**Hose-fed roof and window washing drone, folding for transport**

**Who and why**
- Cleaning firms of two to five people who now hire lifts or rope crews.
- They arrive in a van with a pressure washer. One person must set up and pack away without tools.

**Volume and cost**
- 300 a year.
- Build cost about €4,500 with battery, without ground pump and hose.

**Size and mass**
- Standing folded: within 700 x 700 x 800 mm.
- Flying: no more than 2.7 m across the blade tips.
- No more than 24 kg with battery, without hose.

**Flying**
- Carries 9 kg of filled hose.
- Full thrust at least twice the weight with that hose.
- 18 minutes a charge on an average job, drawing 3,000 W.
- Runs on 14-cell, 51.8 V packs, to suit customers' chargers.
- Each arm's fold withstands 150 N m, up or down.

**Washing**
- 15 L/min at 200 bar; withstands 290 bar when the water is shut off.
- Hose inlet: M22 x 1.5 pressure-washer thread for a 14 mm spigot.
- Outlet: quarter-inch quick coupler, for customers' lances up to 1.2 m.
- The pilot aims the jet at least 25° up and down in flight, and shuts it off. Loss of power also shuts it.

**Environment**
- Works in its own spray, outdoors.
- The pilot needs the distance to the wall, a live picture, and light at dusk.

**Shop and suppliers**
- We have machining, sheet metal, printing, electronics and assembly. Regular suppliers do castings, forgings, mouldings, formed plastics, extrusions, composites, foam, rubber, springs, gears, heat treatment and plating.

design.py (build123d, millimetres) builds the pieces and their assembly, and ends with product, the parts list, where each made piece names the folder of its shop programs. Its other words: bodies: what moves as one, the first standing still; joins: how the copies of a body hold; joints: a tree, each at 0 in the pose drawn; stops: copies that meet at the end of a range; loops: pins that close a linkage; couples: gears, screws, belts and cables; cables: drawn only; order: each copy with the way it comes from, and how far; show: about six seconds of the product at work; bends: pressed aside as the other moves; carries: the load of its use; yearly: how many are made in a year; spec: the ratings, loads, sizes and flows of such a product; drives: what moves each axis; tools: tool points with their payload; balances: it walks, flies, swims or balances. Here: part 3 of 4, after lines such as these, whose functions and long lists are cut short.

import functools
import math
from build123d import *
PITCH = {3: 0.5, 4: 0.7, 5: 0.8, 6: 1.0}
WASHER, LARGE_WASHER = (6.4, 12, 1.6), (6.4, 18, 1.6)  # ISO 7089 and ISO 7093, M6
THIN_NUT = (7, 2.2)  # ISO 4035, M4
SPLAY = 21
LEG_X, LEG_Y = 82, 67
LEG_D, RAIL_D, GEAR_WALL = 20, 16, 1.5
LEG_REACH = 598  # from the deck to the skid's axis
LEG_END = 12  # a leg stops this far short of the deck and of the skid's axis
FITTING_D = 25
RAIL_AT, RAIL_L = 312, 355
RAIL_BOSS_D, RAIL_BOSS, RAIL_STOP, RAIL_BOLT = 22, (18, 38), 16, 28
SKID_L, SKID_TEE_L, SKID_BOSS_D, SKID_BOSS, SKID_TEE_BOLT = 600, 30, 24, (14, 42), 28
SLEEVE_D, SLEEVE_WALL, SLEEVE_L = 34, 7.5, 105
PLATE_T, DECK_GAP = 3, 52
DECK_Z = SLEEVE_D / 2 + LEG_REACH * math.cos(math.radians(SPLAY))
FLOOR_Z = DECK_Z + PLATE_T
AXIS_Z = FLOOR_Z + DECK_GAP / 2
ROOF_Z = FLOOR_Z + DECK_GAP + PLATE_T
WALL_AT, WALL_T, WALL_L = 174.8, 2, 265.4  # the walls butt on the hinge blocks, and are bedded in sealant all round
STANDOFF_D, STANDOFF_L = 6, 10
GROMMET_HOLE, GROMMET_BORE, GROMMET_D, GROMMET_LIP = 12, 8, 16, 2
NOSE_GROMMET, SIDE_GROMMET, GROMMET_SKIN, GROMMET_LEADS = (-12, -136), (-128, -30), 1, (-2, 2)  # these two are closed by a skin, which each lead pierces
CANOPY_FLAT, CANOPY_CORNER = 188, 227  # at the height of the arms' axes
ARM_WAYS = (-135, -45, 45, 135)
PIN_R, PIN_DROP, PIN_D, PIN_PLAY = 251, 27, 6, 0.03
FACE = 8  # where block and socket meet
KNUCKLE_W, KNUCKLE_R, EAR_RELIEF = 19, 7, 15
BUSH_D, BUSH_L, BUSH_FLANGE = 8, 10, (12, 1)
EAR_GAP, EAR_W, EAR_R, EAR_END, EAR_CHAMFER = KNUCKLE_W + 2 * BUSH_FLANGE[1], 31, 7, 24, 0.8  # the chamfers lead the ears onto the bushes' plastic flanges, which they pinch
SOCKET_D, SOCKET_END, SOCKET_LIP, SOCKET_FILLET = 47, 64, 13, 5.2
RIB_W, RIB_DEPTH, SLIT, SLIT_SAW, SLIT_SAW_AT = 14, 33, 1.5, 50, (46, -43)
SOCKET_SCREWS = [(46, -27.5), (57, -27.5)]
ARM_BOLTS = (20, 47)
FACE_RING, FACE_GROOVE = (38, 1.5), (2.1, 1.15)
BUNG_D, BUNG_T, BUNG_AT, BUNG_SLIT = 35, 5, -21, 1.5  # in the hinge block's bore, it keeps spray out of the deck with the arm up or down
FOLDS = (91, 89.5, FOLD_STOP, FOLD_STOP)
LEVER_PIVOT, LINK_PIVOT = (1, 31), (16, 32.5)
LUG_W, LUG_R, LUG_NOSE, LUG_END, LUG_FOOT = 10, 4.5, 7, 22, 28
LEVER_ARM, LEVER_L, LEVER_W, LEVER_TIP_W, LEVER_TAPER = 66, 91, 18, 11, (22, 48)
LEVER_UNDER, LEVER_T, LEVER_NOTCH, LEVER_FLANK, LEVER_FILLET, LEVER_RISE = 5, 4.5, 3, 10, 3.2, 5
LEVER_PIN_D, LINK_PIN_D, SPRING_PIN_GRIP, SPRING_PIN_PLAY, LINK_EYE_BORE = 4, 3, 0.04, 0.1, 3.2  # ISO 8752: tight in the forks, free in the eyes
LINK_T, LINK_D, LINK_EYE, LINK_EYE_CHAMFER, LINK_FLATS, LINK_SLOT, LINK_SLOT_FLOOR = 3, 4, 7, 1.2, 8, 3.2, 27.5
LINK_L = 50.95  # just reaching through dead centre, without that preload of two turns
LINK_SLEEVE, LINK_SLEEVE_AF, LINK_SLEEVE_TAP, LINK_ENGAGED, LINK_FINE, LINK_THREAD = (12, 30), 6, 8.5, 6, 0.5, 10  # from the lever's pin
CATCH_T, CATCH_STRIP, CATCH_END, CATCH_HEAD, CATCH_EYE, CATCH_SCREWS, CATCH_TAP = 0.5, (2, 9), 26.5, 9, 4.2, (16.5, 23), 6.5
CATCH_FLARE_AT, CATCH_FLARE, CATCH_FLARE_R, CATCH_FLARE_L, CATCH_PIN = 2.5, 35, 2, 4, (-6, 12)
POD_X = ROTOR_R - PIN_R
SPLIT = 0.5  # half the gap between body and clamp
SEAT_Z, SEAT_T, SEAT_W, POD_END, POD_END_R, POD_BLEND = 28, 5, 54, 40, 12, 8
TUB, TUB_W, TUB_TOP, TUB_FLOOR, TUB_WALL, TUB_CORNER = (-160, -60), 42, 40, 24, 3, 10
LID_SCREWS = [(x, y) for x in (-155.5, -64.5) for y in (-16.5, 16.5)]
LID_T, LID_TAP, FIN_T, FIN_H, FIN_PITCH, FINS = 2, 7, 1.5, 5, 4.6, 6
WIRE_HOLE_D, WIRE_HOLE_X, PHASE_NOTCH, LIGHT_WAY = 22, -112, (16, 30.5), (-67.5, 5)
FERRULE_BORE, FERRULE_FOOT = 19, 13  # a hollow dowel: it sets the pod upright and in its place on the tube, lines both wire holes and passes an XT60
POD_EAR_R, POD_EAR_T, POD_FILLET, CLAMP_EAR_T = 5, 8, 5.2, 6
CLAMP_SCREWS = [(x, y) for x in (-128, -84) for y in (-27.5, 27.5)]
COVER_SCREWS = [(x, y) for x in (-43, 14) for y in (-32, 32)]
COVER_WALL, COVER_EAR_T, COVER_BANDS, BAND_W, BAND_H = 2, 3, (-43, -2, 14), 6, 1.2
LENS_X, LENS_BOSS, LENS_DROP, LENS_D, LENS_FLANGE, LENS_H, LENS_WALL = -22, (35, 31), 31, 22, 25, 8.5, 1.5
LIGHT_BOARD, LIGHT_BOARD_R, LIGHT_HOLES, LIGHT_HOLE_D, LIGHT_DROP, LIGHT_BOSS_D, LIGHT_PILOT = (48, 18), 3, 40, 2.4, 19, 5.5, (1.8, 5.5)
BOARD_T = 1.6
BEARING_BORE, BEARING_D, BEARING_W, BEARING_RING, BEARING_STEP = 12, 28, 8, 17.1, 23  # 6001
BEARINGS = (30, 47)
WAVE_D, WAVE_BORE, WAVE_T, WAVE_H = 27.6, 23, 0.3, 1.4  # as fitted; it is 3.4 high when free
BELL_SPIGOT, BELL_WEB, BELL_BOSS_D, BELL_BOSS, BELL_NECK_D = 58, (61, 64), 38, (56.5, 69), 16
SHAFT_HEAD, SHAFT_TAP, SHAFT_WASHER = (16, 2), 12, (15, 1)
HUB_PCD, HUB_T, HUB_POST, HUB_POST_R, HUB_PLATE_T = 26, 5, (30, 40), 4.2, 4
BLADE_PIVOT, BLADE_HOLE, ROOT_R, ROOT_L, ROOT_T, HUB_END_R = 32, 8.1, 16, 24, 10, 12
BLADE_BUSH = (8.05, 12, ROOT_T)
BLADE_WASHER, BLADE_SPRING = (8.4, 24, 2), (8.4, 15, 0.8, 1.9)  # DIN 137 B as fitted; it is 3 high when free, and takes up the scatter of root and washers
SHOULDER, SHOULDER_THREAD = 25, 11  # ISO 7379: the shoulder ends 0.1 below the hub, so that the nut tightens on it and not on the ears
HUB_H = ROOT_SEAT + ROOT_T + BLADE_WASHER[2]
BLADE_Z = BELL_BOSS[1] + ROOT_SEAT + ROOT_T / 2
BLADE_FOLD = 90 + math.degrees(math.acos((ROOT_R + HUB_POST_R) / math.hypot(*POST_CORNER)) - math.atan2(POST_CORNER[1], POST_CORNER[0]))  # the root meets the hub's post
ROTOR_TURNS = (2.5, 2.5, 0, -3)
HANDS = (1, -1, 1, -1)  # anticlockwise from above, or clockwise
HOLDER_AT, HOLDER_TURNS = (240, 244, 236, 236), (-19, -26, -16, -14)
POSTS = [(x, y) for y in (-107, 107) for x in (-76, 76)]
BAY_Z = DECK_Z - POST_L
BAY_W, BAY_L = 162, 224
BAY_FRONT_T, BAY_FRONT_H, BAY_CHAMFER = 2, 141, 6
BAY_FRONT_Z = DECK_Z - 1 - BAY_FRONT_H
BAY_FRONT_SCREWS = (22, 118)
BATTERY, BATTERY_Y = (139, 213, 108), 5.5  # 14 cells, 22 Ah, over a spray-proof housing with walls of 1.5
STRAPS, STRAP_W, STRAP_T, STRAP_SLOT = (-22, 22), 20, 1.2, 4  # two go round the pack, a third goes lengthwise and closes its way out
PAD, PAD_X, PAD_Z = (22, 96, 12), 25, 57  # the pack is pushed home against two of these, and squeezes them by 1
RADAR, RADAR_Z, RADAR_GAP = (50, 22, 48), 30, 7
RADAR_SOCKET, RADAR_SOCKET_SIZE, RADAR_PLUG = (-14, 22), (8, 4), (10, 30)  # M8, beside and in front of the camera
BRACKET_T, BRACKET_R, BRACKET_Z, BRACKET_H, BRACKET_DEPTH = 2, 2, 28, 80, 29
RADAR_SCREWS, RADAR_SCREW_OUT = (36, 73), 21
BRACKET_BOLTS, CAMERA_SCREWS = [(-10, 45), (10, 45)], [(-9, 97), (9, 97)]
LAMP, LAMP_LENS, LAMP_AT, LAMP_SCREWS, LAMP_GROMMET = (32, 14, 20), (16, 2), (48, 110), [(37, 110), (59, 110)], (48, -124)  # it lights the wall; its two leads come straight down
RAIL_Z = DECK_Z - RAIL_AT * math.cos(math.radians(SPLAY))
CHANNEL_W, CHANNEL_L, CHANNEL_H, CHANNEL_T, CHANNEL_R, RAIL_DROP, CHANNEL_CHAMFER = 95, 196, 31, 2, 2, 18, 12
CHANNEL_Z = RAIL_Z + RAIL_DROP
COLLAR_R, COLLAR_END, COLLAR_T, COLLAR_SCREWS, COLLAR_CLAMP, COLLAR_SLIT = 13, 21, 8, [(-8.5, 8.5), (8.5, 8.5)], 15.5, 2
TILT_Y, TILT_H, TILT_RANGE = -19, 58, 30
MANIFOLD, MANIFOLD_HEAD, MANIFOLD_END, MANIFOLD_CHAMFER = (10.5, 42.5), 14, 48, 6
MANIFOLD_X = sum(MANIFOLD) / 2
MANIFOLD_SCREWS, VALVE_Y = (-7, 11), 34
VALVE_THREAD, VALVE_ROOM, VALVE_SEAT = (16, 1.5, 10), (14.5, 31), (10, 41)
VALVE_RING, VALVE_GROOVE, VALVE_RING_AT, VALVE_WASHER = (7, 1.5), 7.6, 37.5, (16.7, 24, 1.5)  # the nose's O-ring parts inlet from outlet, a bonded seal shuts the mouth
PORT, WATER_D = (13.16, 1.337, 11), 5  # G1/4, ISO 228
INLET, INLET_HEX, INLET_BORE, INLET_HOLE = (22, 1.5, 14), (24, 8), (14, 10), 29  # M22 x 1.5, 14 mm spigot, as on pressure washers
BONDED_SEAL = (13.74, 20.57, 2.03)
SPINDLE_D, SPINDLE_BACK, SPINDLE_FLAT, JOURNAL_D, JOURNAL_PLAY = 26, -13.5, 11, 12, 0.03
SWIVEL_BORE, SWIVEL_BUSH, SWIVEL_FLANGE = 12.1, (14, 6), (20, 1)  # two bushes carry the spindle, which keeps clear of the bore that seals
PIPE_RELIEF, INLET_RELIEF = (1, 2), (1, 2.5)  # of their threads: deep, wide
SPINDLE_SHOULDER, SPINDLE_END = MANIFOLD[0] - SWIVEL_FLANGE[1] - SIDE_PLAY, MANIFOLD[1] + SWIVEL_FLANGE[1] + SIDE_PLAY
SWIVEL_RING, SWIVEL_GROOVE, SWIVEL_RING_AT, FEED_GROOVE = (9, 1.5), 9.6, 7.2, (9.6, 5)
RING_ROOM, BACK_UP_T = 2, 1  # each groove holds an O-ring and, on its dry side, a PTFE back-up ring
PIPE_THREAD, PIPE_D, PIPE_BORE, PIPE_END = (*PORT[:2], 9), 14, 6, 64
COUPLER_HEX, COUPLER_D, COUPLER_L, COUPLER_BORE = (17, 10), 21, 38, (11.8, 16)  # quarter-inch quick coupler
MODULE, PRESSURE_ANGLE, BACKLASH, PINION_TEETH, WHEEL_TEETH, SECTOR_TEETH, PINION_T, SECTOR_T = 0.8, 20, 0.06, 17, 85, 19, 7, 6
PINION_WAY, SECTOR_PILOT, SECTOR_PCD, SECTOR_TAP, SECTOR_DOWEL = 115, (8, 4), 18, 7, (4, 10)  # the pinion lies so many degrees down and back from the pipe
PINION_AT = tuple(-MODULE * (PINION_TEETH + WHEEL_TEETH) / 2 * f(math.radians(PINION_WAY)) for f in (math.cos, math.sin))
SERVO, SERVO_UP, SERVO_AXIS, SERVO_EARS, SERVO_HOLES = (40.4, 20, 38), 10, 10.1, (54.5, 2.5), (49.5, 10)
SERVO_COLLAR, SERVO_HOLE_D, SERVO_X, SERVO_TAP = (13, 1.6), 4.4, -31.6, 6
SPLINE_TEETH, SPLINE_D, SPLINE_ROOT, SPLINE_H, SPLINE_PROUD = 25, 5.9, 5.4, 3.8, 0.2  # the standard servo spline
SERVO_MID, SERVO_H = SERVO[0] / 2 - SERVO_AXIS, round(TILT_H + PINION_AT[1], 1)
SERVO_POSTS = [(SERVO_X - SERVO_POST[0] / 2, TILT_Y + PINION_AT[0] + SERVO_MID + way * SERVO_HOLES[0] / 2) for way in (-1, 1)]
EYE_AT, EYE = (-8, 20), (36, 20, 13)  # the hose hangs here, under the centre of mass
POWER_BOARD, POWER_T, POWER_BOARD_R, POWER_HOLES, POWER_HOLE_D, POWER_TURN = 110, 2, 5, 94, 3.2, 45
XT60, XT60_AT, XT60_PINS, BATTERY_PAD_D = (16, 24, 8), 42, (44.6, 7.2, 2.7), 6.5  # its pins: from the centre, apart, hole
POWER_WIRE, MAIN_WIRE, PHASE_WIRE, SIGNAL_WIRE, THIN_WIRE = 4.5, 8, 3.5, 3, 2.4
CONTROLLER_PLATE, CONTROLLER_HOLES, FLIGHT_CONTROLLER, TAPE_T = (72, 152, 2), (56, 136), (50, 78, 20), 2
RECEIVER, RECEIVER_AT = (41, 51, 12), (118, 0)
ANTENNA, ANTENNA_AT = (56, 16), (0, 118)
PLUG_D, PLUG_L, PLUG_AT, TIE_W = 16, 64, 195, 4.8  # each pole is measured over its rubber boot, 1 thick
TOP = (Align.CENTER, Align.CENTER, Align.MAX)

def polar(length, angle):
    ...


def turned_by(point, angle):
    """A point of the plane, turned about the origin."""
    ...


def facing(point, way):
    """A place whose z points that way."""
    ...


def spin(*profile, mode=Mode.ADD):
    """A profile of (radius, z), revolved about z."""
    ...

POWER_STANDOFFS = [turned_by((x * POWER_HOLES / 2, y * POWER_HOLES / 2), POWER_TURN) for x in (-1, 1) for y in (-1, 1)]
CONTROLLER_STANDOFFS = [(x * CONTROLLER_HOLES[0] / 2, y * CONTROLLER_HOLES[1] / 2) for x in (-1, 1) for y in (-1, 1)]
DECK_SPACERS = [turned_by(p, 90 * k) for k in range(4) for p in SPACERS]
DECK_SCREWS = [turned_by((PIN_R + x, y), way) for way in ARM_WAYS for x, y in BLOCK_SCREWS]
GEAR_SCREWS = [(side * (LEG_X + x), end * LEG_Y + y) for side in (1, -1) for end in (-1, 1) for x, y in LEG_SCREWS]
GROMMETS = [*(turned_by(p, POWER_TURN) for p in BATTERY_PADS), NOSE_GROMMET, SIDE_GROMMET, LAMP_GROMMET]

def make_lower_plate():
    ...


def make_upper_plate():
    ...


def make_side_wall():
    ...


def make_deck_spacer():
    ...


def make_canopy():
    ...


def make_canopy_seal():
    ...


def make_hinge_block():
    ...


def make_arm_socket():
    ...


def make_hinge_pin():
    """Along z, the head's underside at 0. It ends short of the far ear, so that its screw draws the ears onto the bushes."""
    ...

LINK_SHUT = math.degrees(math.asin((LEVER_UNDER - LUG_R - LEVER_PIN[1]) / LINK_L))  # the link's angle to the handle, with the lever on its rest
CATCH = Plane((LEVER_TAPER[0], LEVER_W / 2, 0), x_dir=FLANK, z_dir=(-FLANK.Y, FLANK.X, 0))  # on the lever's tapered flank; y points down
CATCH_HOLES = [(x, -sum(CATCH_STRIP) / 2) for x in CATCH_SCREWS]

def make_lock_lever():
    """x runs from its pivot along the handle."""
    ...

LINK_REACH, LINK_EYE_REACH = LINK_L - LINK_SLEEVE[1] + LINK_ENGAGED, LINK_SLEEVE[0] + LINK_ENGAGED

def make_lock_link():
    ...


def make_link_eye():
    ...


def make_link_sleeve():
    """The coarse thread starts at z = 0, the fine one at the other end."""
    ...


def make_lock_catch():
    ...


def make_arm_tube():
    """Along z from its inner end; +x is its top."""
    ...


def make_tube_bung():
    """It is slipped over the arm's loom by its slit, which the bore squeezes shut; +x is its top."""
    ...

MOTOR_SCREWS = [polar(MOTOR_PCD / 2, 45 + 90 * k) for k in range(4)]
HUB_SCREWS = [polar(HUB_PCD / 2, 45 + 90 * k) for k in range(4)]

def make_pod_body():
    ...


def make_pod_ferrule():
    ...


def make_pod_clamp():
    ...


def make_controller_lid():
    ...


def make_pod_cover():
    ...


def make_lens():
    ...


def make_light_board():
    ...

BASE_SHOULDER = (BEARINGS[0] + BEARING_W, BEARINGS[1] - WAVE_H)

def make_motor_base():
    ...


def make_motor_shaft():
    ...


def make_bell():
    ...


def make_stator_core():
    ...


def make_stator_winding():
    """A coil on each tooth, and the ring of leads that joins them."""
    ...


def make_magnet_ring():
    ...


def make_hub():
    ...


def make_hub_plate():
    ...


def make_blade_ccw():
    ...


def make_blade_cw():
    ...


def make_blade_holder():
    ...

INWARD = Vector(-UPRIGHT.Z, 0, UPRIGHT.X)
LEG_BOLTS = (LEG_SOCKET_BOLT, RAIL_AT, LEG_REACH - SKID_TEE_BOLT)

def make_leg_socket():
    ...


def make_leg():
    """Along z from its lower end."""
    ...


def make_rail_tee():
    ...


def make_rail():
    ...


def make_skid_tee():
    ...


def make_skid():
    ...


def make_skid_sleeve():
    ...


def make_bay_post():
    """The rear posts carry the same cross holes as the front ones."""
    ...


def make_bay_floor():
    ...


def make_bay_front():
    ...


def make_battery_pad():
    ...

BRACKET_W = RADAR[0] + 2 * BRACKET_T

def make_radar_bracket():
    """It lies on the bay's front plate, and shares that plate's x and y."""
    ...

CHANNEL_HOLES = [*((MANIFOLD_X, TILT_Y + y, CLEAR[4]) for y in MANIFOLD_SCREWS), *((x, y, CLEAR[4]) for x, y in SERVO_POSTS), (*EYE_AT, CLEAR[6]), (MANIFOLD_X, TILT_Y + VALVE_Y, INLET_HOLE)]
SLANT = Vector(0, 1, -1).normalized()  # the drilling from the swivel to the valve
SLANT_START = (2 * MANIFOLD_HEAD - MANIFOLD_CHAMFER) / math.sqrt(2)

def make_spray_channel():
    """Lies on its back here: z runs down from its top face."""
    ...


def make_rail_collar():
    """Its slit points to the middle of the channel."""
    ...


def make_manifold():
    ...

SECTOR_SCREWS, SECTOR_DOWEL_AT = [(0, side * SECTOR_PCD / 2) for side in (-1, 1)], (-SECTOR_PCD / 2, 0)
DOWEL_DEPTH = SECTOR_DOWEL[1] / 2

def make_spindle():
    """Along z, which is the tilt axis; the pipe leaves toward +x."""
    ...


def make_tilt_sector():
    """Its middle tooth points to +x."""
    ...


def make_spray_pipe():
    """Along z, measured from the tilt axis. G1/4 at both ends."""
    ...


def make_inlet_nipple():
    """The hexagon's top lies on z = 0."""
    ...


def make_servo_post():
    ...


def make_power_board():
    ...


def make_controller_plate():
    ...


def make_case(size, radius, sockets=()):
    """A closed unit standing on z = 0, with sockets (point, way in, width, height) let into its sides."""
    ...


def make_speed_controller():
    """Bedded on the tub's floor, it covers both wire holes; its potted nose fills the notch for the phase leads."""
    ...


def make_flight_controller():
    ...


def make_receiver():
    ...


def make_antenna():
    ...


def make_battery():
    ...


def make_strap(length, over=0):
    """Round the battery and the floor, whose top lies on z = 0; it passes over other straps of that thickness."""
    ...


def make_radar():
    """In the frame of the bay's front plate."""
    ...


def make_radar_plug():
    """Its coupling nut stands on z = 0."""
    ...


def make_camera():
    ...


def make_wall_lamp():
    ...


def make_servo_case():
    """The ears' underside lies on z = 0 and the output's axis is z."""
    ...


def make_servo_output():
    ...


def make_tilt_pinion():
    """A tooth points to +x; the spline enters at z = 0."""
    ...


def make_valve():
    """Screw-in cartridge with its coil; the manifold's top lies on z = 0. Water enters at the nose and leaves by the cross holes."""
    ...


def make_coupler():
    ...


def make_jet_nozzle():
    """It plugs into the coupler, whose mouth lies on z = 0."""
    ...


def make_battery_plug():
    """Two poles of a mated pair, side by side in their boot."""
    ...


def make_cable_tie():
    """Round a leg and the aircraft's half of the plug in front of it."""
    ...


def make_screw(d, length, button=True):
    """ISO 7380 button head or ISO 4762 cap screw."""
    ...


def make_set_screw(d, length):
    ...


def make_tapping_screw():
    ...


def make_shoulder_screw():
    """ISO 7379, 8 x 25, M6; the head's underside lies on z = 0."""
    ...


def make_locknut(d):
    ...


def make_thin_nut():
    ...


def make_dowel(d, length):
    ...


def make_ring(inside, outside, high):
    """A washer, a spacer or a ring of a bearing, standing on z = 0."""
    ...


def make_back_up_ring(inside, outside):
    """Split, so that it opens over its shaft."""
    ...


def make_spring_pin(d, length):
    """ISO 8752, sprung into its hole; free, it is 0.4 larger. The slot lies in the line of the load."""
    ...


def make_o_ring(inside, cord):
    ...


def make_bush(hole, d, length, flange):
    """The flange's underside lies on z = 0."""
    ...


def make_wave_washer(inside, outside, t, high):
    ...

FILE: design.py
def make_grommet(leads=()):
    """The plate's top lies on z = 0. With leads, it is closed by a skin that they pierce."""
    with BuildPart() as grommet:
        with Locations((0, 0, GROMMET_LIP / 2), (0, 0, -PLATE_T - GROMMET_LIP / 2)):
            Cylinder(GROMMET_D / 2, GROMMET_LIP)
        fillet(grommet.edges().filter_by(GeomType.CIRCLE), 0.4 * GROMMET_LIP)
        Cylinder(GROMMET_HOLE / 2, PLATE_T, align=TOP)
        Hole(GROMMET_BORE / 2)
        if leads:
            Cylinder(GROMMET_BORE / 2, GROMMET_SKIN, align=TOP)
            with Locations(*[(x, 0) for x in leads]):
                Hole(SIGNAL_WIRE / 2)
    return grommet.part


def make_eye_bolt():
    outer, inner, shank = EYE
    with BuildPart() as bolt:
        spin((0, -shank), (2.4, -shank), (3, 0.6 - shank), (3, 0), (inner / 2, 0), (inner / 2, 2.7), (2.2, 6), (0, 6))
        with Locations(Location((0, 0, outer / 2), (90, 0, 0))):
            Torus((outer + inner) / 4, (outer - inner) / 4)
    return bolt.part


# ---------------------------------------------------------------- where things lie

UP, DOWN = (0, 0, 1), (0, 0, -1)
FLIP = Rot(180, 0, 0)
ARMS = range(4)


def lock_pose(fold):
    """The lever's and the link's angles above level, and the pin between them, with the arm folded so far."""
    ax, az = LEVER_PIVOT
    cx, cz = turned_by((LINK_PIVOT[0], LINK_PIVOT[1] + PIN_DROP), -fold)
    cz -= PIN_DROP
    reach = math.dist((ax, az), (cx, cz))
    lever = math.degrees(math.atan2(cz - az, cx - ax) + math.acos((LEVER_ARM ** 2 + reach ** 2 - LINK_L ** 2) / (2 * LEVER_ARM * reach)))
    bx, bz = ax + polar(LEVER_ARM, lever)[0], az + polar(LEVER_ARM, lever)[1]
    return lever, math.degrees(math.atan2(cz - bz, cx - bx)), (bx, bz)


def link_turn(fold):
    """How far the link has still to turn on its lever until the lock is shut. Unlike arm and lever, it turns one way from folded to locked."""
    lever, link, _ = lock_pose(fold)
    return (link - lever - LEVER_RISE + 180 + LINK_SHUT) % 360


ROOTS = [Rot(0, 0, way) * Pos(PIN_R, 0, AXIS_Z) for way in ARM_WAYS]
SOCKETS = [root * Pos(0, 0, -PIN_DROP) * Rot(0, fold, 0) * Pos(0, 0, PIN_DROP) for root, fold in zip(ROOTS, FOLDS)]
LEVERS = [root * Pos(LEVER_PIVOT[0], 0, LEVER_PIVOT[1]) * Rot(0, -lock_pose(fold)[0] - LEVER_RISE, 0) for root, fold in zip(ROOTS, FOLDS)]
LINKS = [root * Pos(x, 0, z) * Rot(0, -angle, 0) for root, (_, angle, (x, z)) in zip(ROOTS, map(lock_pose, FOLDS))]
TURNBUCKLES = [link * Plane.YZ.location * Rot(0, 0, 90) for link in LINKS]  # z runs from the lever's pin to the arm's
PODS = [socket * Pos(POD_X, 0, 0) for socket in SOCKETS]
ROTORS = [pod * Rot(0, 0, 90 + turn) for pod, turn in zip(PODS, ROTOR_TURNS)]
PIVOTS = [[rotor * Rot(0, 0, half) * Pos(BLADE_PIVOT, 0, 0) for half in (0, 180)] for rotor in ROTORS]
BLADES = [[pivot * Pos(0, 0, BLADE_Z) * Rot(0, 0, way * BLADE_FOLD) for pivot, way in zip(pair, (1, -1))] for pair in PIVOTS]
HOLDERS = [socket * Pos(x, 0, 0) * Rot(0, -90, 0) * Rot(0, 0, turn) for socket, x, turn in zip(SOCKETS, HOLDER_AT, HOLDER_TURNS)]
SIDES = [Rot(0, 0, 90 * k) * Pos(0, -WALL_AT + WALL_T / 2, AXIS_Z) * Rot(90, 0, 0) for k in range(4)]
LEGS = [Rot(0, 0, half) * Pos(LEG_X, end * LEG_Y, DECK_Z) * Rot(0, -SPLAY, 0) for half in (0, 180) for end in (-1, 1)]
SKIDS = [leg * Pos(0, LEG_Y, -LEG_REACH) * Rot(90, 0, 0) for leg in LEGS[::2]]
BAY_FRONT = Pos(0, -BAY_L / 2, BAY_FRONT_Z) * Rot(90, 0, 0)
COLLAR_SIDES = (-1, 1, -1, 1)
COLLARS = [Rot(0, 0, 180 * (k // 2)) * Pos(side * (CHANNEL_W - COLLAR_T - 2 * CHANNEL_T) / 2, -LEG_Y, RAIL_Z) * Plane.YZ.location for k, side in enumerate(COLLAR_SIDES)]
TILT = Pos(0, TILT_Y, CHANNEL_Z + TILT_H)
SPINDLE = TILT * Plane((0, 0, 0), x_dir=(0, -1, 0), z_dir=(1, 0, 0)).location
PIPE = TILT * Rot(90, 0, 0)
SERVO_AT = TILT * Pos(SERVO_X, *PINION_AT) * Plane.YZ.location
SERVO_SHAFT = SERVO_AT * Rot(0, 0, 180 + PINION_WAY)
PINION = SERVO_SHAFT * Pos(0, 0, SERVO_UP + SERVO_COLLAR[1] + SPLINE_PROUD)
VALVE = TILT * Pos(MANIFOLD_X, VALVE_Y, 0)
RADAR_PLUG_AT = BAY_FRONT * Pos(RADAR_SOCKET[0], RADAR_Z + RADAR[2], BAY_FRONT_T + RADAR_SOCKET[1]) * Rot(-90, 0, 0)
INLET_AT = TILT * Pos(MANIFOLD_X, VALVE_Y, -TILT_H - BONDED_SEAL[2])
POWER = Pos(0, 0, FLOOR_Z + STANDOFF_L) * Rot(0, 0, POWER_TURN)
CONTROLLER_Z = ROOF_Z + STANDOFF_L + CONTROLLER_PLATE[2]
PLUG = LEGS[2] * Pos(0, 0, -PLUG_AT)
Y_PLUS, Y_MINUS = Rot(-90, 0, 0), Rot(90, 0, 0)  # turn z onto +y and -y

if __name__ == "__main__":
    side_wall, deck_spacer, standoff, grommet = make_side_wall(), make_deck_spacer(), make_ring(3, STANDOFF_D, STANDOFF_L), make_grommet()
    hinge_block, arm_socket, hinge_pin, bush, arm_tube = make_hinge_block(), make_arm_socket(), make_hinge_pin(), make_bush(PIN_D, BUSH_D, BUSH_L, BUSH_FLANGE), make_arm_tube()
    lock_lever, lock_link, lever_pin, link_pin, face_ring = make_lock_lever(), make_lock_link(), make_spring_pin(LEVER_PIN_D, LEVER_W), make_spring_pin(LINK_PIN_D, LUG_W), make_o_ring(*FACE_RING)
    link_eye, link_sleeve, link_nut, catch, catch_pin = make_link_eye(), make_link_sleeve(), make_thin_nut(), make_lock_catch(), make_spring_pin(LINK_PIN_D, CATCH_PIN[1] - CATCH_PIN[0])
    pod_body, pod_clamp, lid, pod_cover, lens, light_board = make_pod_body(), make_pod_clamp(), make_controller_lid(), make_pod_cover(), make_lens(), make_light_board()
    speed_controller, tapping_screw, bung, ferrule, lead_grommet = make_speed_controller(), make_tapping_screw(), make_tube_bung(), make_pod_ferrule(), make_grommet(GROMMET_LEADS)
    motor_base, motor_shaft, bell, core, winding, magnet_ring = make_motor_base(), make_motor_shaft(), make_bell(), make_stator_core(), make_stator_winding(), make_magnet_ring()
    inner_ring, outer_ring = make_ring(BEARING_BORE, BEARING_RING, BEARING_W), make_ring(BEARING_RING + 0.1, BEARING_D, BEARING_W)
    wave_washer, shaft_washer = make_wave_washer(WAVE_BORE, WAVE_D, WAVE_T, WAVE_H), make_ring(5.3, *SHAFT_WASHER)
    hub, hub_plate, blade_ccw, blade_cw, holder = make_hub(), make_hub_plate(), make_blade_ccw(), make_blade_cw(), make_blade_holder()
    shoulder_screw, blade_washer, blade_bush, blade_spring, washer = make_shoulder_screw(), make_ring(*BLADE_WASHER), make_ring(*BLADE_BUSH), make_wave_washer(*BLADE_SPRING), make_ring(*WASHER)
    leg_socket, leg, rail_tee, rail, skid_tee, skid, sleeve = make_leg_socket(), make_leg(), make_rail_tee(), make_rail(), make_skid_tee(), make_skid(), make_skid_sleeve()
    bay_post, strap, collar, servo_post, swivel_ring, motor_plug = make_bay_post(), make_strap(BATTERY[0]), make_rail_collar(), make_servo_post(), make_o_ring(*SWIVEL_RING), make_case(XT60, 1)
    pad, swivel_bush, back_up = make_battery_pad(), make_bush(JOURNAL_D, *SWIVEL_BUSH, SWIVEL_FLANGE), make_back_up_ring(SWIVEL_GROOVE, SWIVEL_BORE)
    hub_z, light_z = BELL_BOSS[1], SPLIT - LIGHT_DROP
    shoulder_z = hub_z + HUB_H + HUB_PLATE_T - SHOULDER
    gear_bolts = [*((Pos(0, 0, -at) * Y_PLUS, d) for at, d in zip(LEG_BOLTS, (FITTING_D, FITTING_D, SKID_BOSS_D))),
                  (Pos(0, 0, -RAIL_AT) * Pos(INWARD * RAIL_BOLT) * Y_PLUS, RAIL_BOSS_D), (Pos(0, 0, -LEG_REACH) * Rot(0, 90, 0), FITTING_D)]
    assembly = Compound(children=[
        Pos(0, 0, DECK_Z) * make_lower_plate(),  # Lower plate-1
        Pos(0, 0, ROOF_Z - PLATE_T) * make_upper_plate(),  # Upper plate-1
        *[at * side_wall for at in SIDES],  # Side wall
        *[Pos(x, y, FLOOR_Z) * deck_spacer for x, y in DECK_SPACERS],  # Deck spacer
        *[Pos(x, y, z) * way * make_screw(3, 10) for z, way in ((DECK_Z, FLIP), (ROOF_Z, Rot())) for x, y in DECK_SPACERS],  # Spacer screw
        *[at * hinge_block for at in ROOTS],  # Hinge block
        *[Pos(x, y, z) * way * make_screw(4, 10) for z, way in ((DECK_Z, FLIP), (ROOF_Z, Rot())) for x, y in DECK_SCREWS],  # Block screw
        *[Pos(x, y, FLOOR_Z) * grommet for x, y in GROMMETS[:2]],  # Grommet
        *[Pos(x, y, FLOOR_Z) * Rot(0, 0, turn) * lead_grommet for (x, y), turn in zip(GROMMETS[2:], (0, 90, 0))],  # Lead grommet
        Pos(0, 0, AXIS_Z) * make_canopy(),  # Canopy-1
        Pos(0, 0, ROOF_Z) * make_canopy_seal(),  # Canopy seal-1
        *[at * Pos(0, 0, WALL_T) * standoff for at in SIDES],  # Canopy boss
        *[at * FLIP * make_screw(3, 6) for at in SIDES],  # Boss screw
        *[at * Pos(0, 0, CANOPY_FLAT - WALL_AT + WALL_T / 2 + 0.15) * make_screw(3, 6) for at in SIDES],  # Canopy screw
        *[at * Pos(0, 0, -PIN_DROP) * way * Pos(0, 0, KNUCKLE_W / 2) * bush for at in ROOTS for way in (Y_PLUS, Y_MINUS)],  # Hinge bush
        *[at * arm_socket for at in SOCKETS],  # Arm socket
        *[at * Pos(0, EAR_W / 2, -PIN_DROP) * Y_PLUS * hinge_pin for at in SOCKETS],  # Hinge pin
        *[at * Pos(0, -EAR_W / 2, -PIN_DROP) * Y_MINUS * make_screw(4, 8) for at in SOCKETS],  # Pin screw
        *[at * Pos(FACE + FACE_GROOVE[1] - FACE_RING[1] / 2, 0, 0) * Rot(0, 90, 0) * face_ring for at in SOCKETS],  # Socket seal
        *[at * Pos(x, RIB_W / 2, z) * Y_PLUS * make_screw(3, 14, False) for at in SOCKETS for x, z in SOCKET_SCREWS],  # Socket screw
        *[at * lock_lever for at in LEVERS],  # Lock lever
        *[at * Pos(0, -LEVER_W / 2, 0) * Y_PLUS * lever_pin for at in LEVERS],  # Lever pin
        *[at * CATCH.location * catch for at in LEVERS],  # Lock catch
        *[at * CATCH.location * Pos(x, y, CATCH_T) * make_screw(3, 6) for at in LEVERS for x, y in CATCH_HOLES],  # Catch screw
        *[at * Pos(0, 0, LINK_L) * FLIP * lock_link for at in TURNBUCKLES],  # Lock link
        *[at * link_eye for at in TURNBUCKLES],  # Link eye
        *[at * Pos(0, 0, LINK_SLEEVE[0]) * link_sleeve for at in TURNBUCKLES],  # Link sleeve

        *[at * Pos(0, 0, LINK_SLEEVE[0] - THIN_NUT[1]) * link_nut for at in TURNBUCKLES],  # Link nut
        *[at * Pos(0, -LUG_W / 2, 0) * Y_PLUS * link_pin for at in LINKS],  # Link pin
        *[at * Pos(LINK_PIVOT[0], CATCH_PIN[0], LINK_PIVOT[1]) * Y_PLUS * catch_pin for at in SOCKETS],  # Catch pin
        *[at * Plane((SOCKET_LIP, 0, 0), x_dir=UP, z_dir=(1, 0, 0)).location * arm_tube for at in SOCKETS],  # Arm tube
        *[at * Plane((BUNG_AT, 0, 0), x_dir=UP, z_dir=(1, 0, 0)).location * bung for at in ROOTS],  # Tube bung
        *[at * Pos(x, side * SOCKET_D / 2, 0) * Rot(-90 * side, 0, 0) * make_screw(4, 55, False) for at, side in zip(SOCKETS, HANDS) for x in ARM_BOLTS],  # Arm bolt
        *[at * Pos(x, -side * SOCKET_D / 2, 0) * Rot(90 * side, 0, 0) * make_locknut(4) for at, side in zip(SOCKETS, HANDS) for x in ARM_BOLTS],  # Arm nut
        *[at * pod_body for at in PODS],  # Pod body
        *[at * Pos(WIRE_HOLE_X, 0, FERRULE_FOOT) * ferrule for at in PODS],  # Pod ferrule
        *[at * pod_clamp for at in PODS],  # Pod clamp
        *[at * Pos(x, y, -SPLIT - CLAMP_EAR_T) * FLIP * make_screw(4, 14, False) for at in PODS for x, y in CLAMP_SCREWS],  # Clamp screw
        *[at * Pos(sum(TUB) / 2, 0, TUB_FLOOR) * speed_controller for at in PODS],  # Speed controller
        *[at * Pos(0, 0, TUB_TOP) * lid for at in PODS],  # Controller lid
        *[at * Pos(x, y, TUB_TOP + LID_T) * make_screw(3, 8) for at in PODS for x, y in LID_SCREWS],  # Lid screw
        *[at * Pos(0, 0, SPLIT) * pod_cover for at in PODS],  # Pod cover
        *[at * Pos(x, y, SPLIT - COVER_EAR_T) * FLIP * make_screw(3, 10) for at in PODS for x, y in COVER_SCREWS],  # Cover screw
        *[at * Pos(LENS_X, 0, SPLIT - LENS_DROP + COVER_WALL + LENS_WALL) * lens for at in PODS],  # Lens
        *[at * Pos(LENS_X, 0, light_z + BOARD_T) * FLIP * light_board for at in PODS],  # Light board
        *[at * Pos(LENS_X + way * LIGHT_HOLES / 2, 0, light_z + BOARD_T) * tapping_screw for at in PODS for way in (-1, 1)],  # Light screw
        *[at * motor_base for at in PODS],  # Motor base
        *[at * Pos(x, y, SEAT_Z - SEAT_T) * FLIP * make_screw(4, 12, False) for at in PODS for x, y in MOTOR_SCREWS],  # Motor screw
        *[at * core for at in PODS],  # Stator core
        *[at * winding for at in PODS],  # Stator winding
        *[at * Pos(0, 0, z) * outer_ring for at in PODS for z in BEARINGS],  # Bearing outer
        *[at * Pos(0, 0, z) * inner_ring for at in PODS for z in BEARINGS],  # Bearing inner
        *[at * Pos(0, 0, BASE_SHOULDER[1]) * wave_washer for at in PODS],  # Wave washer
        *[at * motor_shaft for at in ROTORS],  # Motor shaft
        *[at * Pos(0, 0, BEARINGS[0]) * FLIP * shaft_washer for at in ROTORS],  # Shaft washer
        *[at * Pos(0, 0, BEARINGS[0] - SHAFT_WASHER[1]) * FLIP * make_screw(5, 12) for at in ROTORS],  # Shaft screw
        *[at * bell for at in ROTORS],  # Bell
        *[at * magnet_ring for at in ROTORS],  # Magnet ring
        *[at * Pos(0, 0, hub_z) * hub for at in ROTORS],  # Hub
        *[at * Pos(0, 0, hub_z + HUB_H) * hub_plate for at in ROTORS],  # Hub plate
        *[at * Pos(x, y, hub_z + HUB_H + HUB_PLATE_T) * make_screw(4, 35) for at in ROTORS for x, y in HUB_SCREWS],  # Hub screw
        *[at * Pos(0, 0, hub_z + HUB_H + HUB_PLATE_T) * shoulder_screw for pair in PIVOTS for at in pair],  # Blade bolt
        *[at * Pos(0, 0, shoulder_z) * FLIP * washer for pair in PIVOTS for at in pair],  # Shoulder washer
        *[at * Pos(0, 0, shoulder_z - WASHER[2]) * FLIP * make_locknut(6) for pair in PIVOTS for at in pair],  # Blade nut
        *[at * Pos(0, 0, hub_z + HUB_T) * blade_spring for pair in PIVOTS for at in pair],  # Blade spring
        *[at * Pos(0, 0, -ROOT_T / 2) * blade_bush for pair in BLADES for at in pair],  # Blade bush
        *[at * Pos(0, 0, BLADE_Z) * way * Pos(0, 0, ROOT_T / 2) * blade_washer for pair in PIVOTS for at in pair for way in (FLIP, Rot())],  # Blade washer
        *[at * blade_ccw for pair in BLADES[::2] for at in pair],  # Blade CCW
        *[at * blade_cw for pair in BLADES[1::2] for at in pair],  # Blade CW
        *[at * holder for at in HOLDERS],  # Blade holder
        *[at * leg_socket for at in LEGS],  # Leg socket
        *[Pos(x, y, FLOOR_Z) * make_screw(4, 12) for x, y in GEAR_SCREWS],  # Gear screw
        *[at * Pos(0, 0, LEG_END - LEG_REACH) * leg for at in LEGS],  # Leg
        *[at * Pos(0, 0, -RAIL_AT) * rail_tee for at in LEGS],  # Rail tee
        *[Pos(-RAIL_L / 2, end * LEG_Y, RAIL_Z) * Rot(0, 90, 0) * rail for end in (-1, 1)],  # Rail
        *[at * Pos(0, 0, -LEG_REACH) * skid_tee for at in LEGS],  # Skid tee
        *[at * Pos(0, 0, -SKID_L / 2) * skid for at in SKIDS],  # Skid
        *[at * way * Pos(0, 0, SKID_L / 2 - SLEEVE_L) * sleeve for at in SKIDS for way in (Rot(), FLIP)],  # Skid sleeve
        *[at * place * Pos(0, 0, d / 2) * make_screw(3, 30) for at in LEGS for place, d in gear_bolts],  # Gear bolt
        *[at * place * FLIP * Pos(0, 0, d / 2) * make_locknut(3) for at in LEGS for place, d in gear_bolts],  # Gear nut
        *[Pos(x, y, BAY_Z) * bay_post for x, y in POSTS],  # Bay post
        *[Pos(x, y, z) * way * make_screw(4, 12) for z, way in ((FLOOR_Z, Rot()), (BAY_Z - PLATE_T, FLIP)) for x, y in POSTS],  # Post screw
        Pos(0, 0, BAY_Z - PLATE_T) * make_bay_floor(),  # Bay floor-1
        BAY_FRONT * make_bay_front(),  # Bay front-1
        *[BAY_FRONT * Pos(x, z, BAY_FRONT_T) * make_screw(3, 8) for x, _ in POSTS[:2] for z in BAY_FRONT_SCREWS],  # Front screw
        BAY_FRONT * Pos(0, 0, BAY_FRONT_T) * make_radar_bracket(),  # Radar bracket-1
        *[BAY_FRONT * Pos(x, z, 0) * FLIP * make_screw(3, 10) for x, z in BRACKET_BOLTS],  # Bracket bolt
        *[BAY_FRONT * Pos(x, z, BAY_FRONT_T + BRACKET_T) * make_locknut(3) for x, z in BRACKET_BOLTS],  # Bracket nut
        *[BAY_FRONT * Pos(side * PAD_X, PAD_Z, 0) * FLIP * pad for side in (-1, 1)],  # Battery pad
        BAY_FRONT * Pos(0, 0, BAY_FRONT_T) * make_radar(),  # Wall radar-1
        RADAR_PLUG_AT * make_radar_plug(),  # Radar plug-1
        *[BAY_FRONT * Pos(side * BRACKET_W / 2, z, BAY_FRONT_T + RADAR_SCREW_OUT) * Rot(0, 90 * side, 0) * make_screw(3, 6) for side in (-1, 1) for z in RADAR_SCREWS],  # Radar screw
        BAY_FRONT * Pos(0, CAMERA_SCREWS[0][1], BAY_FRONT_T + BRACKET_T) * make_camera(),  # Camera-1
        *[BAY_FRONT * Pos(x, z, 0) * FLIP * make_screw(3, 8) for x, z in CAMERA_SCREWS],  # Camera screw
        BAY_FRONT * Pos(*LAMP_AT, BAY_FRONT_T) * make_wall_lamp(),  # Wall lamp-1
        *[BAY_FRONT * Pos(x, z, 0) * FLIP * make_screw(3, 6) for x, z in LAMP_SCREWS],  # Lamp screw
        Pos(0, BATTERY_Y, BAY_Z) * make_battery(),  # Battery-1
        *[Pos(0, y, BAY_Z) * strap for y in STRAPS],  # Battery strap
        Pos(0, BATTERY_Y, BAY_Z) * Rot(0, 0, 90) * make_strap(BATTERY[1], STRAP_T),  # Long strap-1
        PLUG * Pos(0, (LEG_D + PLUG_D) / 2, 0) * make_battery_plug(),  # Battery plug-1
        PLUG * Pos(0, 0, PLUG_L / 4) * make_cable_tie(),  # Cable tie-1
        Pos(0, 0, CHANNEL_Z) * Rot(0, 180, 0) * make_spray_channel(),  # Spray channel-1
        *[at * Pos(0, 0, -COLLAR_T / 2) * collar for at in COLLARS],  # Rail collar
        *[at * facing((x, y, side * (COLLAR_T / 2 + CHANNEL_T)), (0, 0, side)) * make_screw(3, 8) for at, side in zip(COLLARS, COLLAR_SIDES) for x, y in COLLAR_SCREWS],  # Collar screw
        *[at * Pos(COLLAR_CLAMP, -COLLAR_R, 0) * Y_MINUS * make_screw(3, 25, False) for at in COLLARS],  # Collar clamp screw
        TILT * make_manifold(),  # Manifold-1
        *[Pos(x, y, CHANNEL_Z - CHANNEL_T) * FLIP * make_screw(4, 10) for x, y, _ in CHANNEL_HOLES[:4]],  # Channel screw
        TILT * facing(Vector(MANIFOLD_X, 0, 0) - SLANT * SLANT_START, -SLANT) * make_set_screw(6, 6),  # Manifold plug-1
        VALVE * make_valve(),  # Water valve-1
        VALVE * Pos(0, 0, -VALVE_RING_AT) * make_o_ring(*VALVE_RING),  # Valve seal-1
        VALVE * Pos(0, 0, RING_ROOM / 2 - VALVE_RING_AT) * make_back_up_ring(VALVE_GROOVE, VALVE_SEAT[0]),  # Valve back-up ring-1
        VALVE * make_ring(*VALVE_WASHER),  # Valve mouth seal-1
        INLET_AT * make_inlet_nipple(),  # Inlet nipple-1
        INLET_AT * make_ring(*BONDED_SEAL),  # Inlet seal-1
        SPINDLE * make_spindle(),  # Spindle-1
        *[SPINDLE * Pos(0, 0, z) * way * swivel_bush for z, way in zip(MANIFOLD, (FLIP, Rot()))],  # Swivel bush
        *[SPINDLE * Pos(0, 0, MANIFOLD_X + side * SWIVEL_RING_AT) * swivel_ring for side in (-1, 1)],  # Swivel seal
        *[SPINDLE * Pos(0, 0, MANIFOLD_X) * way * Pos(0, 0, SWIVEL_RING_AT + RING_ROOM / 2) * back_up for way in (FLIP, Rot())],  # Back-up ring
        SPINDLE * Pos(0, 0, SPINDLE_BACK - SECTOR_T) * Rot(0, 0, PINION_WAY) * make_tilt_sector(),  # Tilt sector-1
        SPINDLE * Pos(*SECTOR_DOWEL_AT, SPINDLE_BACK - DOWEL_DEPTH) * make_dowel(*SECTOR_DOWEL),  # Sector dowel-1
        *[SPINDLE * Pos(x, y, SPINDLE_BACK - SECTOR_T) * FLIP * make_screw(4, 12) for x, y in SECTOR_SCREWS],  # Sector screw
        SPINDLE * Pos(0, 0, SPINDLE_END) * make_ring(*LARGE_WASHER),  # Spindle washer-1
        SPINDLE * Pos(0, 0, SPINDLE_END + LARGE_WASHER[2]) * make_screw(6, 8),  # Spindle screw-1
        PIPE * make_spray_pipe(),  # Spray pipe-1
        PIPE * Pos(0, 0, PIPE_END) * make_coupler(),  # Quick coupler-1
        PIPE * Pos(0, 0, PIPE_END + COUPLER_L) * make_jet_nozzle(),  # Jet nozzle-1
        SERVO_AT * make_servo_case(),  # Servo case-1
        SERVO_SHAFT * make_servo_output(),  # Servo output-1
        PINION * make_tilt_pinion(),  # Tilt pinion-1
        PINION * Pos(0, 0, PINION_T) * make_screw(3, 8),  # Pinion screw-1
        *[Pos(x, y, CHANNEL_Z) * servo_post for x, y in SERVO_POSTS],  # Servo post
        *[SERVO_AT * Pos(SERVO_MID + x * SERVO_HOLES[0] / 2, y * SERVO_HOLES[1] / 2, SERVO_EARS[1]) * make_screw(4, 10) for x in (-1, 1) for y in (-1, 1)],  # Servo screw
        Pos(*EYE_AT, CHANNEL_Z - CHANNEL_T) * FLIP * Rot(0, 0, 90) * make_eye_bolt(),  # Hose eye-1
        Pos(*EYE_AT, CHANNEL_Z) * make_ring(*LARGE_WASHER),  # Eye washer-1
        Pos(*EYE_AT, CHANNEL_Z + LARGE_WASHER[2]) * make_locknut(6),  # Eye nut-1
        POWER * make_power_board(),  # Power board-1
        *[Rot(0, 0, way - 90) * Pos(0, XT60_AT + XT60[1] / 2, FLOOR_Z + STANDOFF_L + POWER_T) * motor_plug for way in ARM_WAYS],  # Motor plug
        *[Pos(x, y, z) * standoff for z, places in ((FLOOR_Z, POWER_STANDOFFS), (ROOF_Z, CONTROLLER_STANDOFFS)) for x, y in places],  # Standoff
        *[Pos(x, y, z) * FLIP * make_screw(3, 8) for z, places in ((DECK_Z, POWER_STANDOFFS), (ROOF_Z - PLATE_T, CONTROLLER_STANDOFFS)) for x, y in places],  # Standoff screw
        *[Pos(x, y, z) * make_screw(3, 6) for z, places in ((FLOOR_Z + STANDOFF_L + POWER_T, POWER_STANDOFFS), (CONTROLLER_Z, CONTROLLER_STANDOFFS)) for x, y in places],  # Board screw
        Pos(0, 0, ROOF_Z + STANDOFF_L) * make_controller_plate(),  # Controller plate-1
        Pos(0, 0, CONTROLLER_Z) * make_case((*FLIGHT_CONTROLLER[:2], TAPE_T), 4),  # Damping tape-1
        Pos(0, 0, CONTROLLER_Z + TAPE_T) * make_flight_controller(),  # Flight controller-1
        Pos(*RECEIVER_AT, ROOF_Z) * make_receiver(),  # Receiver-1
        Pos(*ANTENNA_AT, ROOF_Z) * make_antenna(),  # Satellite antenna-1
    ])

# ---------------------------------------------------------------- the product

def point(place, x=0, y=0, z=0):
    return [round(v, 4) for v in (place * Pos(x, y, z)).position]


def way(place, x=0, y=0, z=0):
    return [round(v, 5) for v in (place * Pos(x, y, z)).position - place.position]


def nth(name, k, each=1):
    """The copies of a piece that belong to arm or leg k."""
    return [f"{name}-{k * each + i + 1}" for i in range(each)]


def every(name, count, first=1):
    return [f"{name}-{first + i}" for i in range(count)]


def put(copies, side=UP, travel=30, **more):
    return {"put": [copies] if isinstance(copies, str) else copies, "from": list(side), "travel": travel, **more}


def made(folder, material, finish, **more):
    return {"folder": folder, "material": material, "finish": finish, **more}


def unit(name, material, finish, grams, **more):
    return {"bought": name, "material": material, "finish": finish, "grams": grams, **more}


def thread(male, d, pitch, start, end):
    return {"male": male, "d": d, "pitch": pitch, "from": list(start), "to": list(end)}


def fastener(name):
    return {"bought": name, "finish": "stainless steel"}


LAMINATE = "phenolic laminate"
ALU, STRONG_ALU, EXTRUSION, SHEET_ALU = "aluminium 6061-T6", "aluminium 7075-T6", "aluminium 6063-T6", "aluminium 5052-H32"
BLACK, NAVY, CARBON, MATT = "#26272b anodised aluminium", "#1b2233 anodised aluminium", "#2b2b2c plastic", "#3a3a3a plastic"
MOTOR = "frameless outrunner motor 9616, 110 rpm/V, 36 slots, 42 magnets, 58.8 V, 80 A peak"
BEARING = "sealed ball bearing 6001-2RS, 12 x 28 x 8"
SERVO_UNIT = "waterproof standard-size brushless servo, steel gears, 25-tooth spline, 300 degrees, 5 N m, 8.4 V 4.3 A"
JET = "quarter-inch quick coupler G1/4 with plug-in fan nozzle, orifice 1.3, 275 bar"

PIECES = {
    "Lower plate": made("lower_plate", LAMINATE, CARBON), "Upper plate": made("upper_plate", LAMINATE, CARBON), "Side wall": made("side_wall", LAMINATE, CARBON),
    "Deck spacer": made("deck_spacer", ALU, "#b02020 anodised aluminium"), "Hinge block": made("hinge_block", STRONG_ALU, BLACK),
    "Canopy": made("canopy", "ASA", "#c6c6c4 plastic"), "Canopy seal": made("canopy_seal", "foam", "black foam"),
    "Arm socket": made("arm_socket", STRONG_ALU, BLACK), "Hinge pin": made("hinge_pin", "stainless steel 420", "stainless steel"),
    "Lock lever": made("lock_lever", STRONG_ALU, BLACK), "Lock catch": made("lock_catch", "stainless spring steel 301", "blackened steel", flexible=True),
    "Lock link": made("lock_link", "stainless steel 420", "stainless steel", threads=[thread(True, LINK_D, LINK_FINE, (0, 0, LINK_REACH), (0, 0, LINK_REACH - LINK_THREAD))]),
    "Link eye": made("link_eye", "stainless steel 420", "stainless steel", threads=[thread(True, LINK_D, PITCH[LINK_D], (0, 0, LINK_EYE_REACH), (0, 0, LINK_EYE_REACH - LINK_THREAD))]),
    "Link sleeve": made("link_sleeve", "stainless steel 303", "stainless steel", threads=[
        thread(False, LINK_D, pitch, (0, 0, z), (0, 0, z + inward * LINK_SLEEVE_TAP)) for pitch, z, inward in ((PITCH[LINK_D], 0, 1), (LINK_FINE, LINK_SLEEVE[1] - LINK_SLEEVE[0], -1))]),
    "Arm tube": made("arm_tube", ALU, BLACK), "Tube bung": made("tube_bung", "foam", "black foam"), "Pod ferrule": made("pod_ferrule", ALU, BLACK),
    "Pod body": made("pod_body", ALU, BLACK), "Pod clamp": made("pod_clamp", EXTRUSION, BLACK), "Controller lid": made("controller_lid", EXTRUSION, BLACK),
    "Pod cover": made("pod_cover", "PA6-GF30", CARBON), "Lens": made("lens", "PC", "clear"), "Light board": made("light_board", "FR4", "green"),
    "Motor base": made("motor_base", ALU, BLACK), "Motor shaft": made("motor_shaft", "stainless steel 303", "stainless steel"), "Bell": made("bell", ALU, BLACK),
    "Hub": made("hub", STRONG_ALU, BLACK), "Hub plate": made("hub_plate", STRONG_ALU, BLACK),
    "Blade CCW": made("blade_ccw", "PA6-GF30", MATT), "Blade CW": made("blade_cw", "PA6-GF30", MATT),
    "Blade holder": made("blade_holder", "foam", "#46474b foam"),
    "Leg socket": made("leg_socket", ALU, BLACK), "Leg": made("leg", ALU, BLACK), "Rail tee": made("rail_tee", ALU, BLACK), "Rail": made("rail", ALU, BLACK),
    "Skid tee": made("skid_tee", ALU, BLACK), "Skid": made("skid", ALU, BLACK), "Skid sleeve": made("skid_sleeve", "foam", "#46474b foam"),
    "Bay post": made("bay_post", ALU, BLACK), "Bay floor": made("bay_floor", LAMINATE, CARBON), "Bay front": made("bay_front", LAMINATE, CARBON),
    "Radar bracket": made("radar_bracket", SHEET_ALU, BLACK), "Spray channel": made("spray_channel", SHEET_ALU, NAVY), "Rail collar": made("rail_collar", ALU, BLACK),
    "Manifold": made("manifold", ALU, NAVY, threads=[thread(False, *PORT[:2], (MANIFOLD_X, VALVE_Y, -TILT_H), (MANIFOLD_X, VALVE_Y, PORT[2] - TILT_H))]),
    "Inlet nipple": made("inlet_nipple", "brass C360", "brass", threads=[thread(True, *PORT[:2], (0, 0, INLET_RELIEF[1]), (0, 0, PORT[2])),
                                                                         thread(True, *INLET[:2], (0, 0, -INLET_HEX[1] - INLET_RELIEF[1]), (0, 0, -INLET_HEX[1] - INLET[2]))]),
    "Spindle": made("spindle", "stainless steel 303", "blackened steel", threads=[thread(False, *PIPE_THREAD[:2], (SPINDLE_FLAT, 0, 0), (SPINDLE_FLAT - PORT[2], 0, 0))]),
    "Spray pipe": made("spray_pipe", "stainless steel 303", "blackened steel", threads=[thread(True, *PIPE_THREAD[:2], (0, 0, SPINDLE_FLAT - PIPE_RELIEF[1]), (0, 0, SPINDLE_FLAT - PIPE_THREAD[2]))]),
    "Tilt sector": made("tilt_sector", STRONG_ALU, BLACK), "Battery pad": made("battery_pad", "foam", "black foam"),
    "Servo post": made("servo_post", ALU, BLACK), "Power board": made("power_board", "FR4", "green"), "Controller plate": made("controller_plate", LAMINATE, CARBON),

    "Stator core": unit(MOTOR, "electrical steel", "dark grey paint", 310), "Stator winding": unit(MOTOR, "copper", "copper", 150), "Magnet ring": unit(MOTOR, "steel and neodymium", "#26272b paint", 180),
    "Speed controller": unit("potted FOC speed controller, 14S, 80 A, with CAN telemetry of its current and 12 V light output", "epoxy", "black plastic", 85),
    "Bearing outer": unit(BEARING, "bearing steel", "bright steel", 15), "Bearing inner": unit(BEARING, "bearing steel", "bright steel", 7),
    "Wave washer": unit("wave spring washer for bearing 6001, 27.6 x 23 x 0.3, 40 N", "spring steel", "bright steel", 0.4, flexible=True),
    "Shaft washer": unit("large washer ISO7093 M5, 15 x 1, A2", "stainless steel", "stainless steel", 1.2),
    **{name: unit("large washer ISO7093 M6, 18 x 1.6, A2", "stainless steel", "stainless steel", 2.8) for name in ("Spindle washer", "Eye washer")},
    "Hinge bush": unit("flanged plain bush 6 x 8 x 10, flange 12, plastic", "filled pa6 with solid lubricant", "dark grey plastic", 0.4),
    "Swivel bush": unit("flanged plain bush 12 x 14 x 6, flange 20, plastic, for wet use", "filled pps with solid lubricant", "dark grey plastic", 0.7),
    "Blade bolt": unit("shoulder screw 8 x 25, M6, ISO 7379, A2-70", "stainless steel", "stainless steel", 17, threads=[thread(True, 6, PITCH[6], (0, 0, -SHOULDER), (0, 0, -SHOULDER - SHOULDER_THREAD))]),
    "Blade bush": unit("plain bush 8 x 12 x 10, solid bronze, ISO 4379", "bronze", "bronze", 5.5),
    "Blade spring": unit("wave spring washer DIN 137 B, 8.4 x 15 x 0.8, stainless", "stainless spring steel", "stainless steel", 0.8, flexible=True),
    "Blade washer": unit("plastic washer M8, 8.4 x 24 x 2, wide, nylon", "pa66", "black plastic", 0.9),
    "Socket seal": {"bought": "ORING 38x1.5"}, "Swivel seal": {"bought": "ORING 9x1.5"}, "Valve seal": {"bought": "ORING 7x1.5"},
    "Back-up ring": unit("split PTFE back-up ring 9.6 x 12.1 x 1", "PTFE", "white plastic", 0.1, flexible=True),
    "Valve back-up ring": unit("split PTFE back-up ring 7.6 x 10 x 1", "PTFE", "white plastic", 0.1, flexible=True),
    "Valve mouth seal": unit("bonded seal M16, 16.7 x 24 x 1.5, nitrile, 400 bar", "stainless steel", "stainless steel", 2),
    "Lever pin": unit("slotted spring pin ISO 8752 4 x 18, stainless", "stainless spring steel", "stainless steel", 1.1, flexible=True),
    "Link pin": unit("slotted spring pin ISO 8752 3 x 10, stainless", "stainless spring steel", "stainless steel", 0.3, flexible=True),
    "Catch pin": unit("slotted spring pin ISO 8752 3 x 18, stainless", "stainless spring steel", "stainless steel", 0.6, flexible=True),
    "Lead grommet": unit("closed rubber grommet for a 12 mm hole, 12 x 8, 3 mm panel", "rubber", "black rubber", 1, flexible=True),
    "Grommet": unit("rubber grommet for a 12 mm hole, 12 x 8, 3 mm panel", "rubber", "black rubber", 1, flexible=True),
    **{name: unit("aluminium round spacer M3 x 10, threaded, outside 6", "aluminium", "aluminium", 0.6, threads=[thread(False, 3, PITCH[3], (0, 0, 0), (0, 0, STANDOFF_L))]) for name in ("Standoff", "Canopy boss")},
    "Battery": unit("lithium polymer battery pack 14S, 51.8 V, 22 Ah, 25 C, with fuse, protection board and thermistor, in a spray-proof housing, IP65", "lithium polymer", "#1c1c1e plastic", 7050),
    "Battery strap": unit("hook-and-loop battery strap 20 x 600", "webbing", "black fabric", 12, flexible=True),
    "Long strap": unit("hook-and-loop strap with buckle 20 x 800", "webbing", "black fabric", 17, flexible=True),
    "Battery plug": unit("anti-spark plug pair with 12 mm contacts, 250 A, 500 A peak, in a rubber boot", "nylon and brass", "black rubber", 82),
    "Cable tie": unit("cable tie 4.8 x 200, nylon, 220 N", "nylon", "black plastic", 1, flexible=True),
    "Motor plug": unit("XT60PW board socket with its XT60 plug, 60 A, 90 A peak", "nylon and brass", "#e8c020 plastic", 9),
    "Wall radar": unit("77 GHz wall-distance radar, 12 V 2 W, CAN, IP67", "PC", "#34363c plastic", 85,
                       threads=[thread(False, 3, PITCH[3], (side * RADAR[0] / 2, y, RADAR_SCREW_OUT), (side * (RADAR[0] / 2 - 6), y, RADAR_SCREW_OUT)) for side in (-1, 1) for y in RADAR_SCREWS]),
    "Radar plug": unit("moulded circular plug M8, 4 poles, IP67", "TPU and brass", "black plastic", 6),
    "Camera": unit("waterproof video camera, 12 V 1.5 W", "aluminium", "black plastic", 18, threads=[thread(False, 3, PITCH[3], (x, 0, 0), (x, 0, 6)) for x, _ in CAMERA_SCREWS]),
    "Wall lamp": unit("waterproof LED lamp, 12 V 5 W, 500 lm, 60 degree beam", "aluminium", "black plastic", 25,
                      threads=[thread(False, 3, PITCH[3], (x - LAMP_AT[0], 0, 0), (x - LAMP_AT[0], 0, 6)) for x, _ in LAMP_SCREWS]),
    "Flight controller": unit("flight controller, three inertial units, two barometers, two supply inputs, 5 V 3 W", "aluminium", "dark grey paint", 95),
    "Damping tape": unit("double-sided foam tape, 2 mm", "foam", "black foam", 2),
    "Receiver": unit("12-channel 2.4 GHz receiver with video link, 5 V 1 W", "ABS", "black plastic", 14),
    "Satellite antenna": unit("satellite receiver with antenna and compass, RTK, 5 V 1 W", "ABS", "black plastic", 48),
    "Servo case": unit(SERVO_UNIT, "aluminium", "#1d5fae paint", 78),
    "Servo output": unit(SERVO_UNIT, "stainless steel", "stainless steel", 2,
                         threads=[thread(False, 3, PITCH[3], *((0, 0, SERVO_UP + SERVO_COLLAR[1] + SPLINE_H - z) for z in (0, SERVO_TAP)))]),
    "Tilt pinion": unit("servo pinion, module 0.8, 17 teeth, 25-tooth spline, hardened stainless", "stainless steel", "blackened steel", 6),
    "Water valve": unit("cartridge solenoid valve 2/2 for water, M16 x 1.5, 350 bar, 15 L/min, shut without current, 12 V 12 W", "stainless steel", "black plastic", 160,
                        threads=[thread(True, *VALVE_THREAD[:2], (0, 0, 0), (0, 0, 1 - VALVE_THREAD[2]))]),
    "Quick coupler": unit(JET, "brass", "brass", 58, threads=[thread(False, *PIPE_THREAD[:2], (0, 0, 0), (0, 0, PIPE_THREAD[2] + 2))]), "Jet nozzle": unit(JET, "stainless steel", "stainless steel", 11),
    "Inlet seal": unit("bonded seal G 1/4, 13.74 x 20.57 x 2.03, nitrile, 400 bar", "stainless steel", "stainless steel", 2),
    "Hose eye": unit("eye bolt M6, 75 kg, stainless A2", "stainless steel", "stainless steel", 45, threads=[thread(True, 6, PITCH[6], (0, 0, -EYE[2]), (0, 0, 0))]),
    **{name: fastener(size) for size, names in {
        "ISO7380 M3x6": ("Boss screw", "Canopy screw", "Radar screw", "Board screw", "Catch screw", "Lamp screw"),
        "ISO7380 M3x8": ("Pinion screw", "Lid screw", "Front screw", "Camera screw", "Collar screw", "Standoff screw"),
        "ISO7380 M3x10": ("Spacer screw", "Cover screw", "Bracket bolt"), "ISO7380 M3x30": ("Gear bolt",), "ISO7380 M4x8": ("Pin screw",),
        "ISO7380 M4x10": ("Block screw", "Channel screw", "Servo screw"), "ISO7380 M4x12": ("Gear screw", "Post screw", "Sector screw"), "ISO7380 M4x35": ("Hub screw",), "ISO4762 M4x55": ("Arm bolt",),
        "ISO7380 M5x12": ("Shaft screw",), "ISO7380 M6x8": ("Spindle screw",), "ISO4762 M3x14": ("Socket screw",), "ISO4762 M3x25": ("Collar clamp screw",),
        "ISO4762 M4x12": ("Motor screw",), "ISO4762 M4x14": ("Clamp screw",), "ISO4026 M6x6": ("Manifold plug",), "TAPPING 2.2x6.5": ("Light screw",),
        "ISO10511 M3": ("Gear nut", "Bracket nut"), "ISO10511 M4": ("Arm nut",), "ISO7040 M6": ("Blade nut", "Eye nut"),
        "ISO4035 M4": ("Link nut",), "ISO7089 M6": ("Shoulder washer",), "ISO2338 4x10": ("Sector dowel",)}.items() for name in names},
}

ON_ARM = {"Arm socket": 1, "Hinge pin": 1, "Pin screw": 1, "Socket seal": 1, "Socket screw": 2, "Catch pin": 1, "Arm tube": 1, "Pod ferrule": 1, "Arm bolt": 2, "Arm nut": 2, "Pod body": 1, "Pod clamp": 1, "Clamp screw": 4,
          "Speed controller": 1, "Controller lid": 1, "Lid screw": 4, "Pod cover": 1, "Cover screw": 4, "Lens": 1, "Light board": 1, "Light screw": 2, "Motor base": 1, "Motor screw": 4,
          "Stator core": 1, "Stator winding": 1, "Bearing outer": 2, "Wave washer": 1}
ON_ROTOR = {"Bearing inner": 2, "Motor shaft": 1, "Shaft washer": 1, "Shaft screw": 1, "Bell": 1, "Magnet ring": 1, "Hub": 1, "Hub plate": 1, "Hub screw": 4, "Blade bolt": 2, "Blade nut": 2, "Blade washer": 4,
            "Blade spring": 2, "Shoulder washer": 2}


def blades_of(k):
    return nth("Blade CCW" if HANDS[k] > 0 else "Blade CW", k // 2, 2)

def locked(k):
    """The joint value at which arm k is up, its lever shut and its catch on the pin."""
    return {f"lock link {k + 1}": -link_turn(FOLDS[k])}


def spread(k):
    """The joint values at which arm k is ready to fly."""
    return {**locked(k), f"blade {k + 1}a": BLADE_FOLD, f"blade {k + 1}b": BLADE_FOLD}
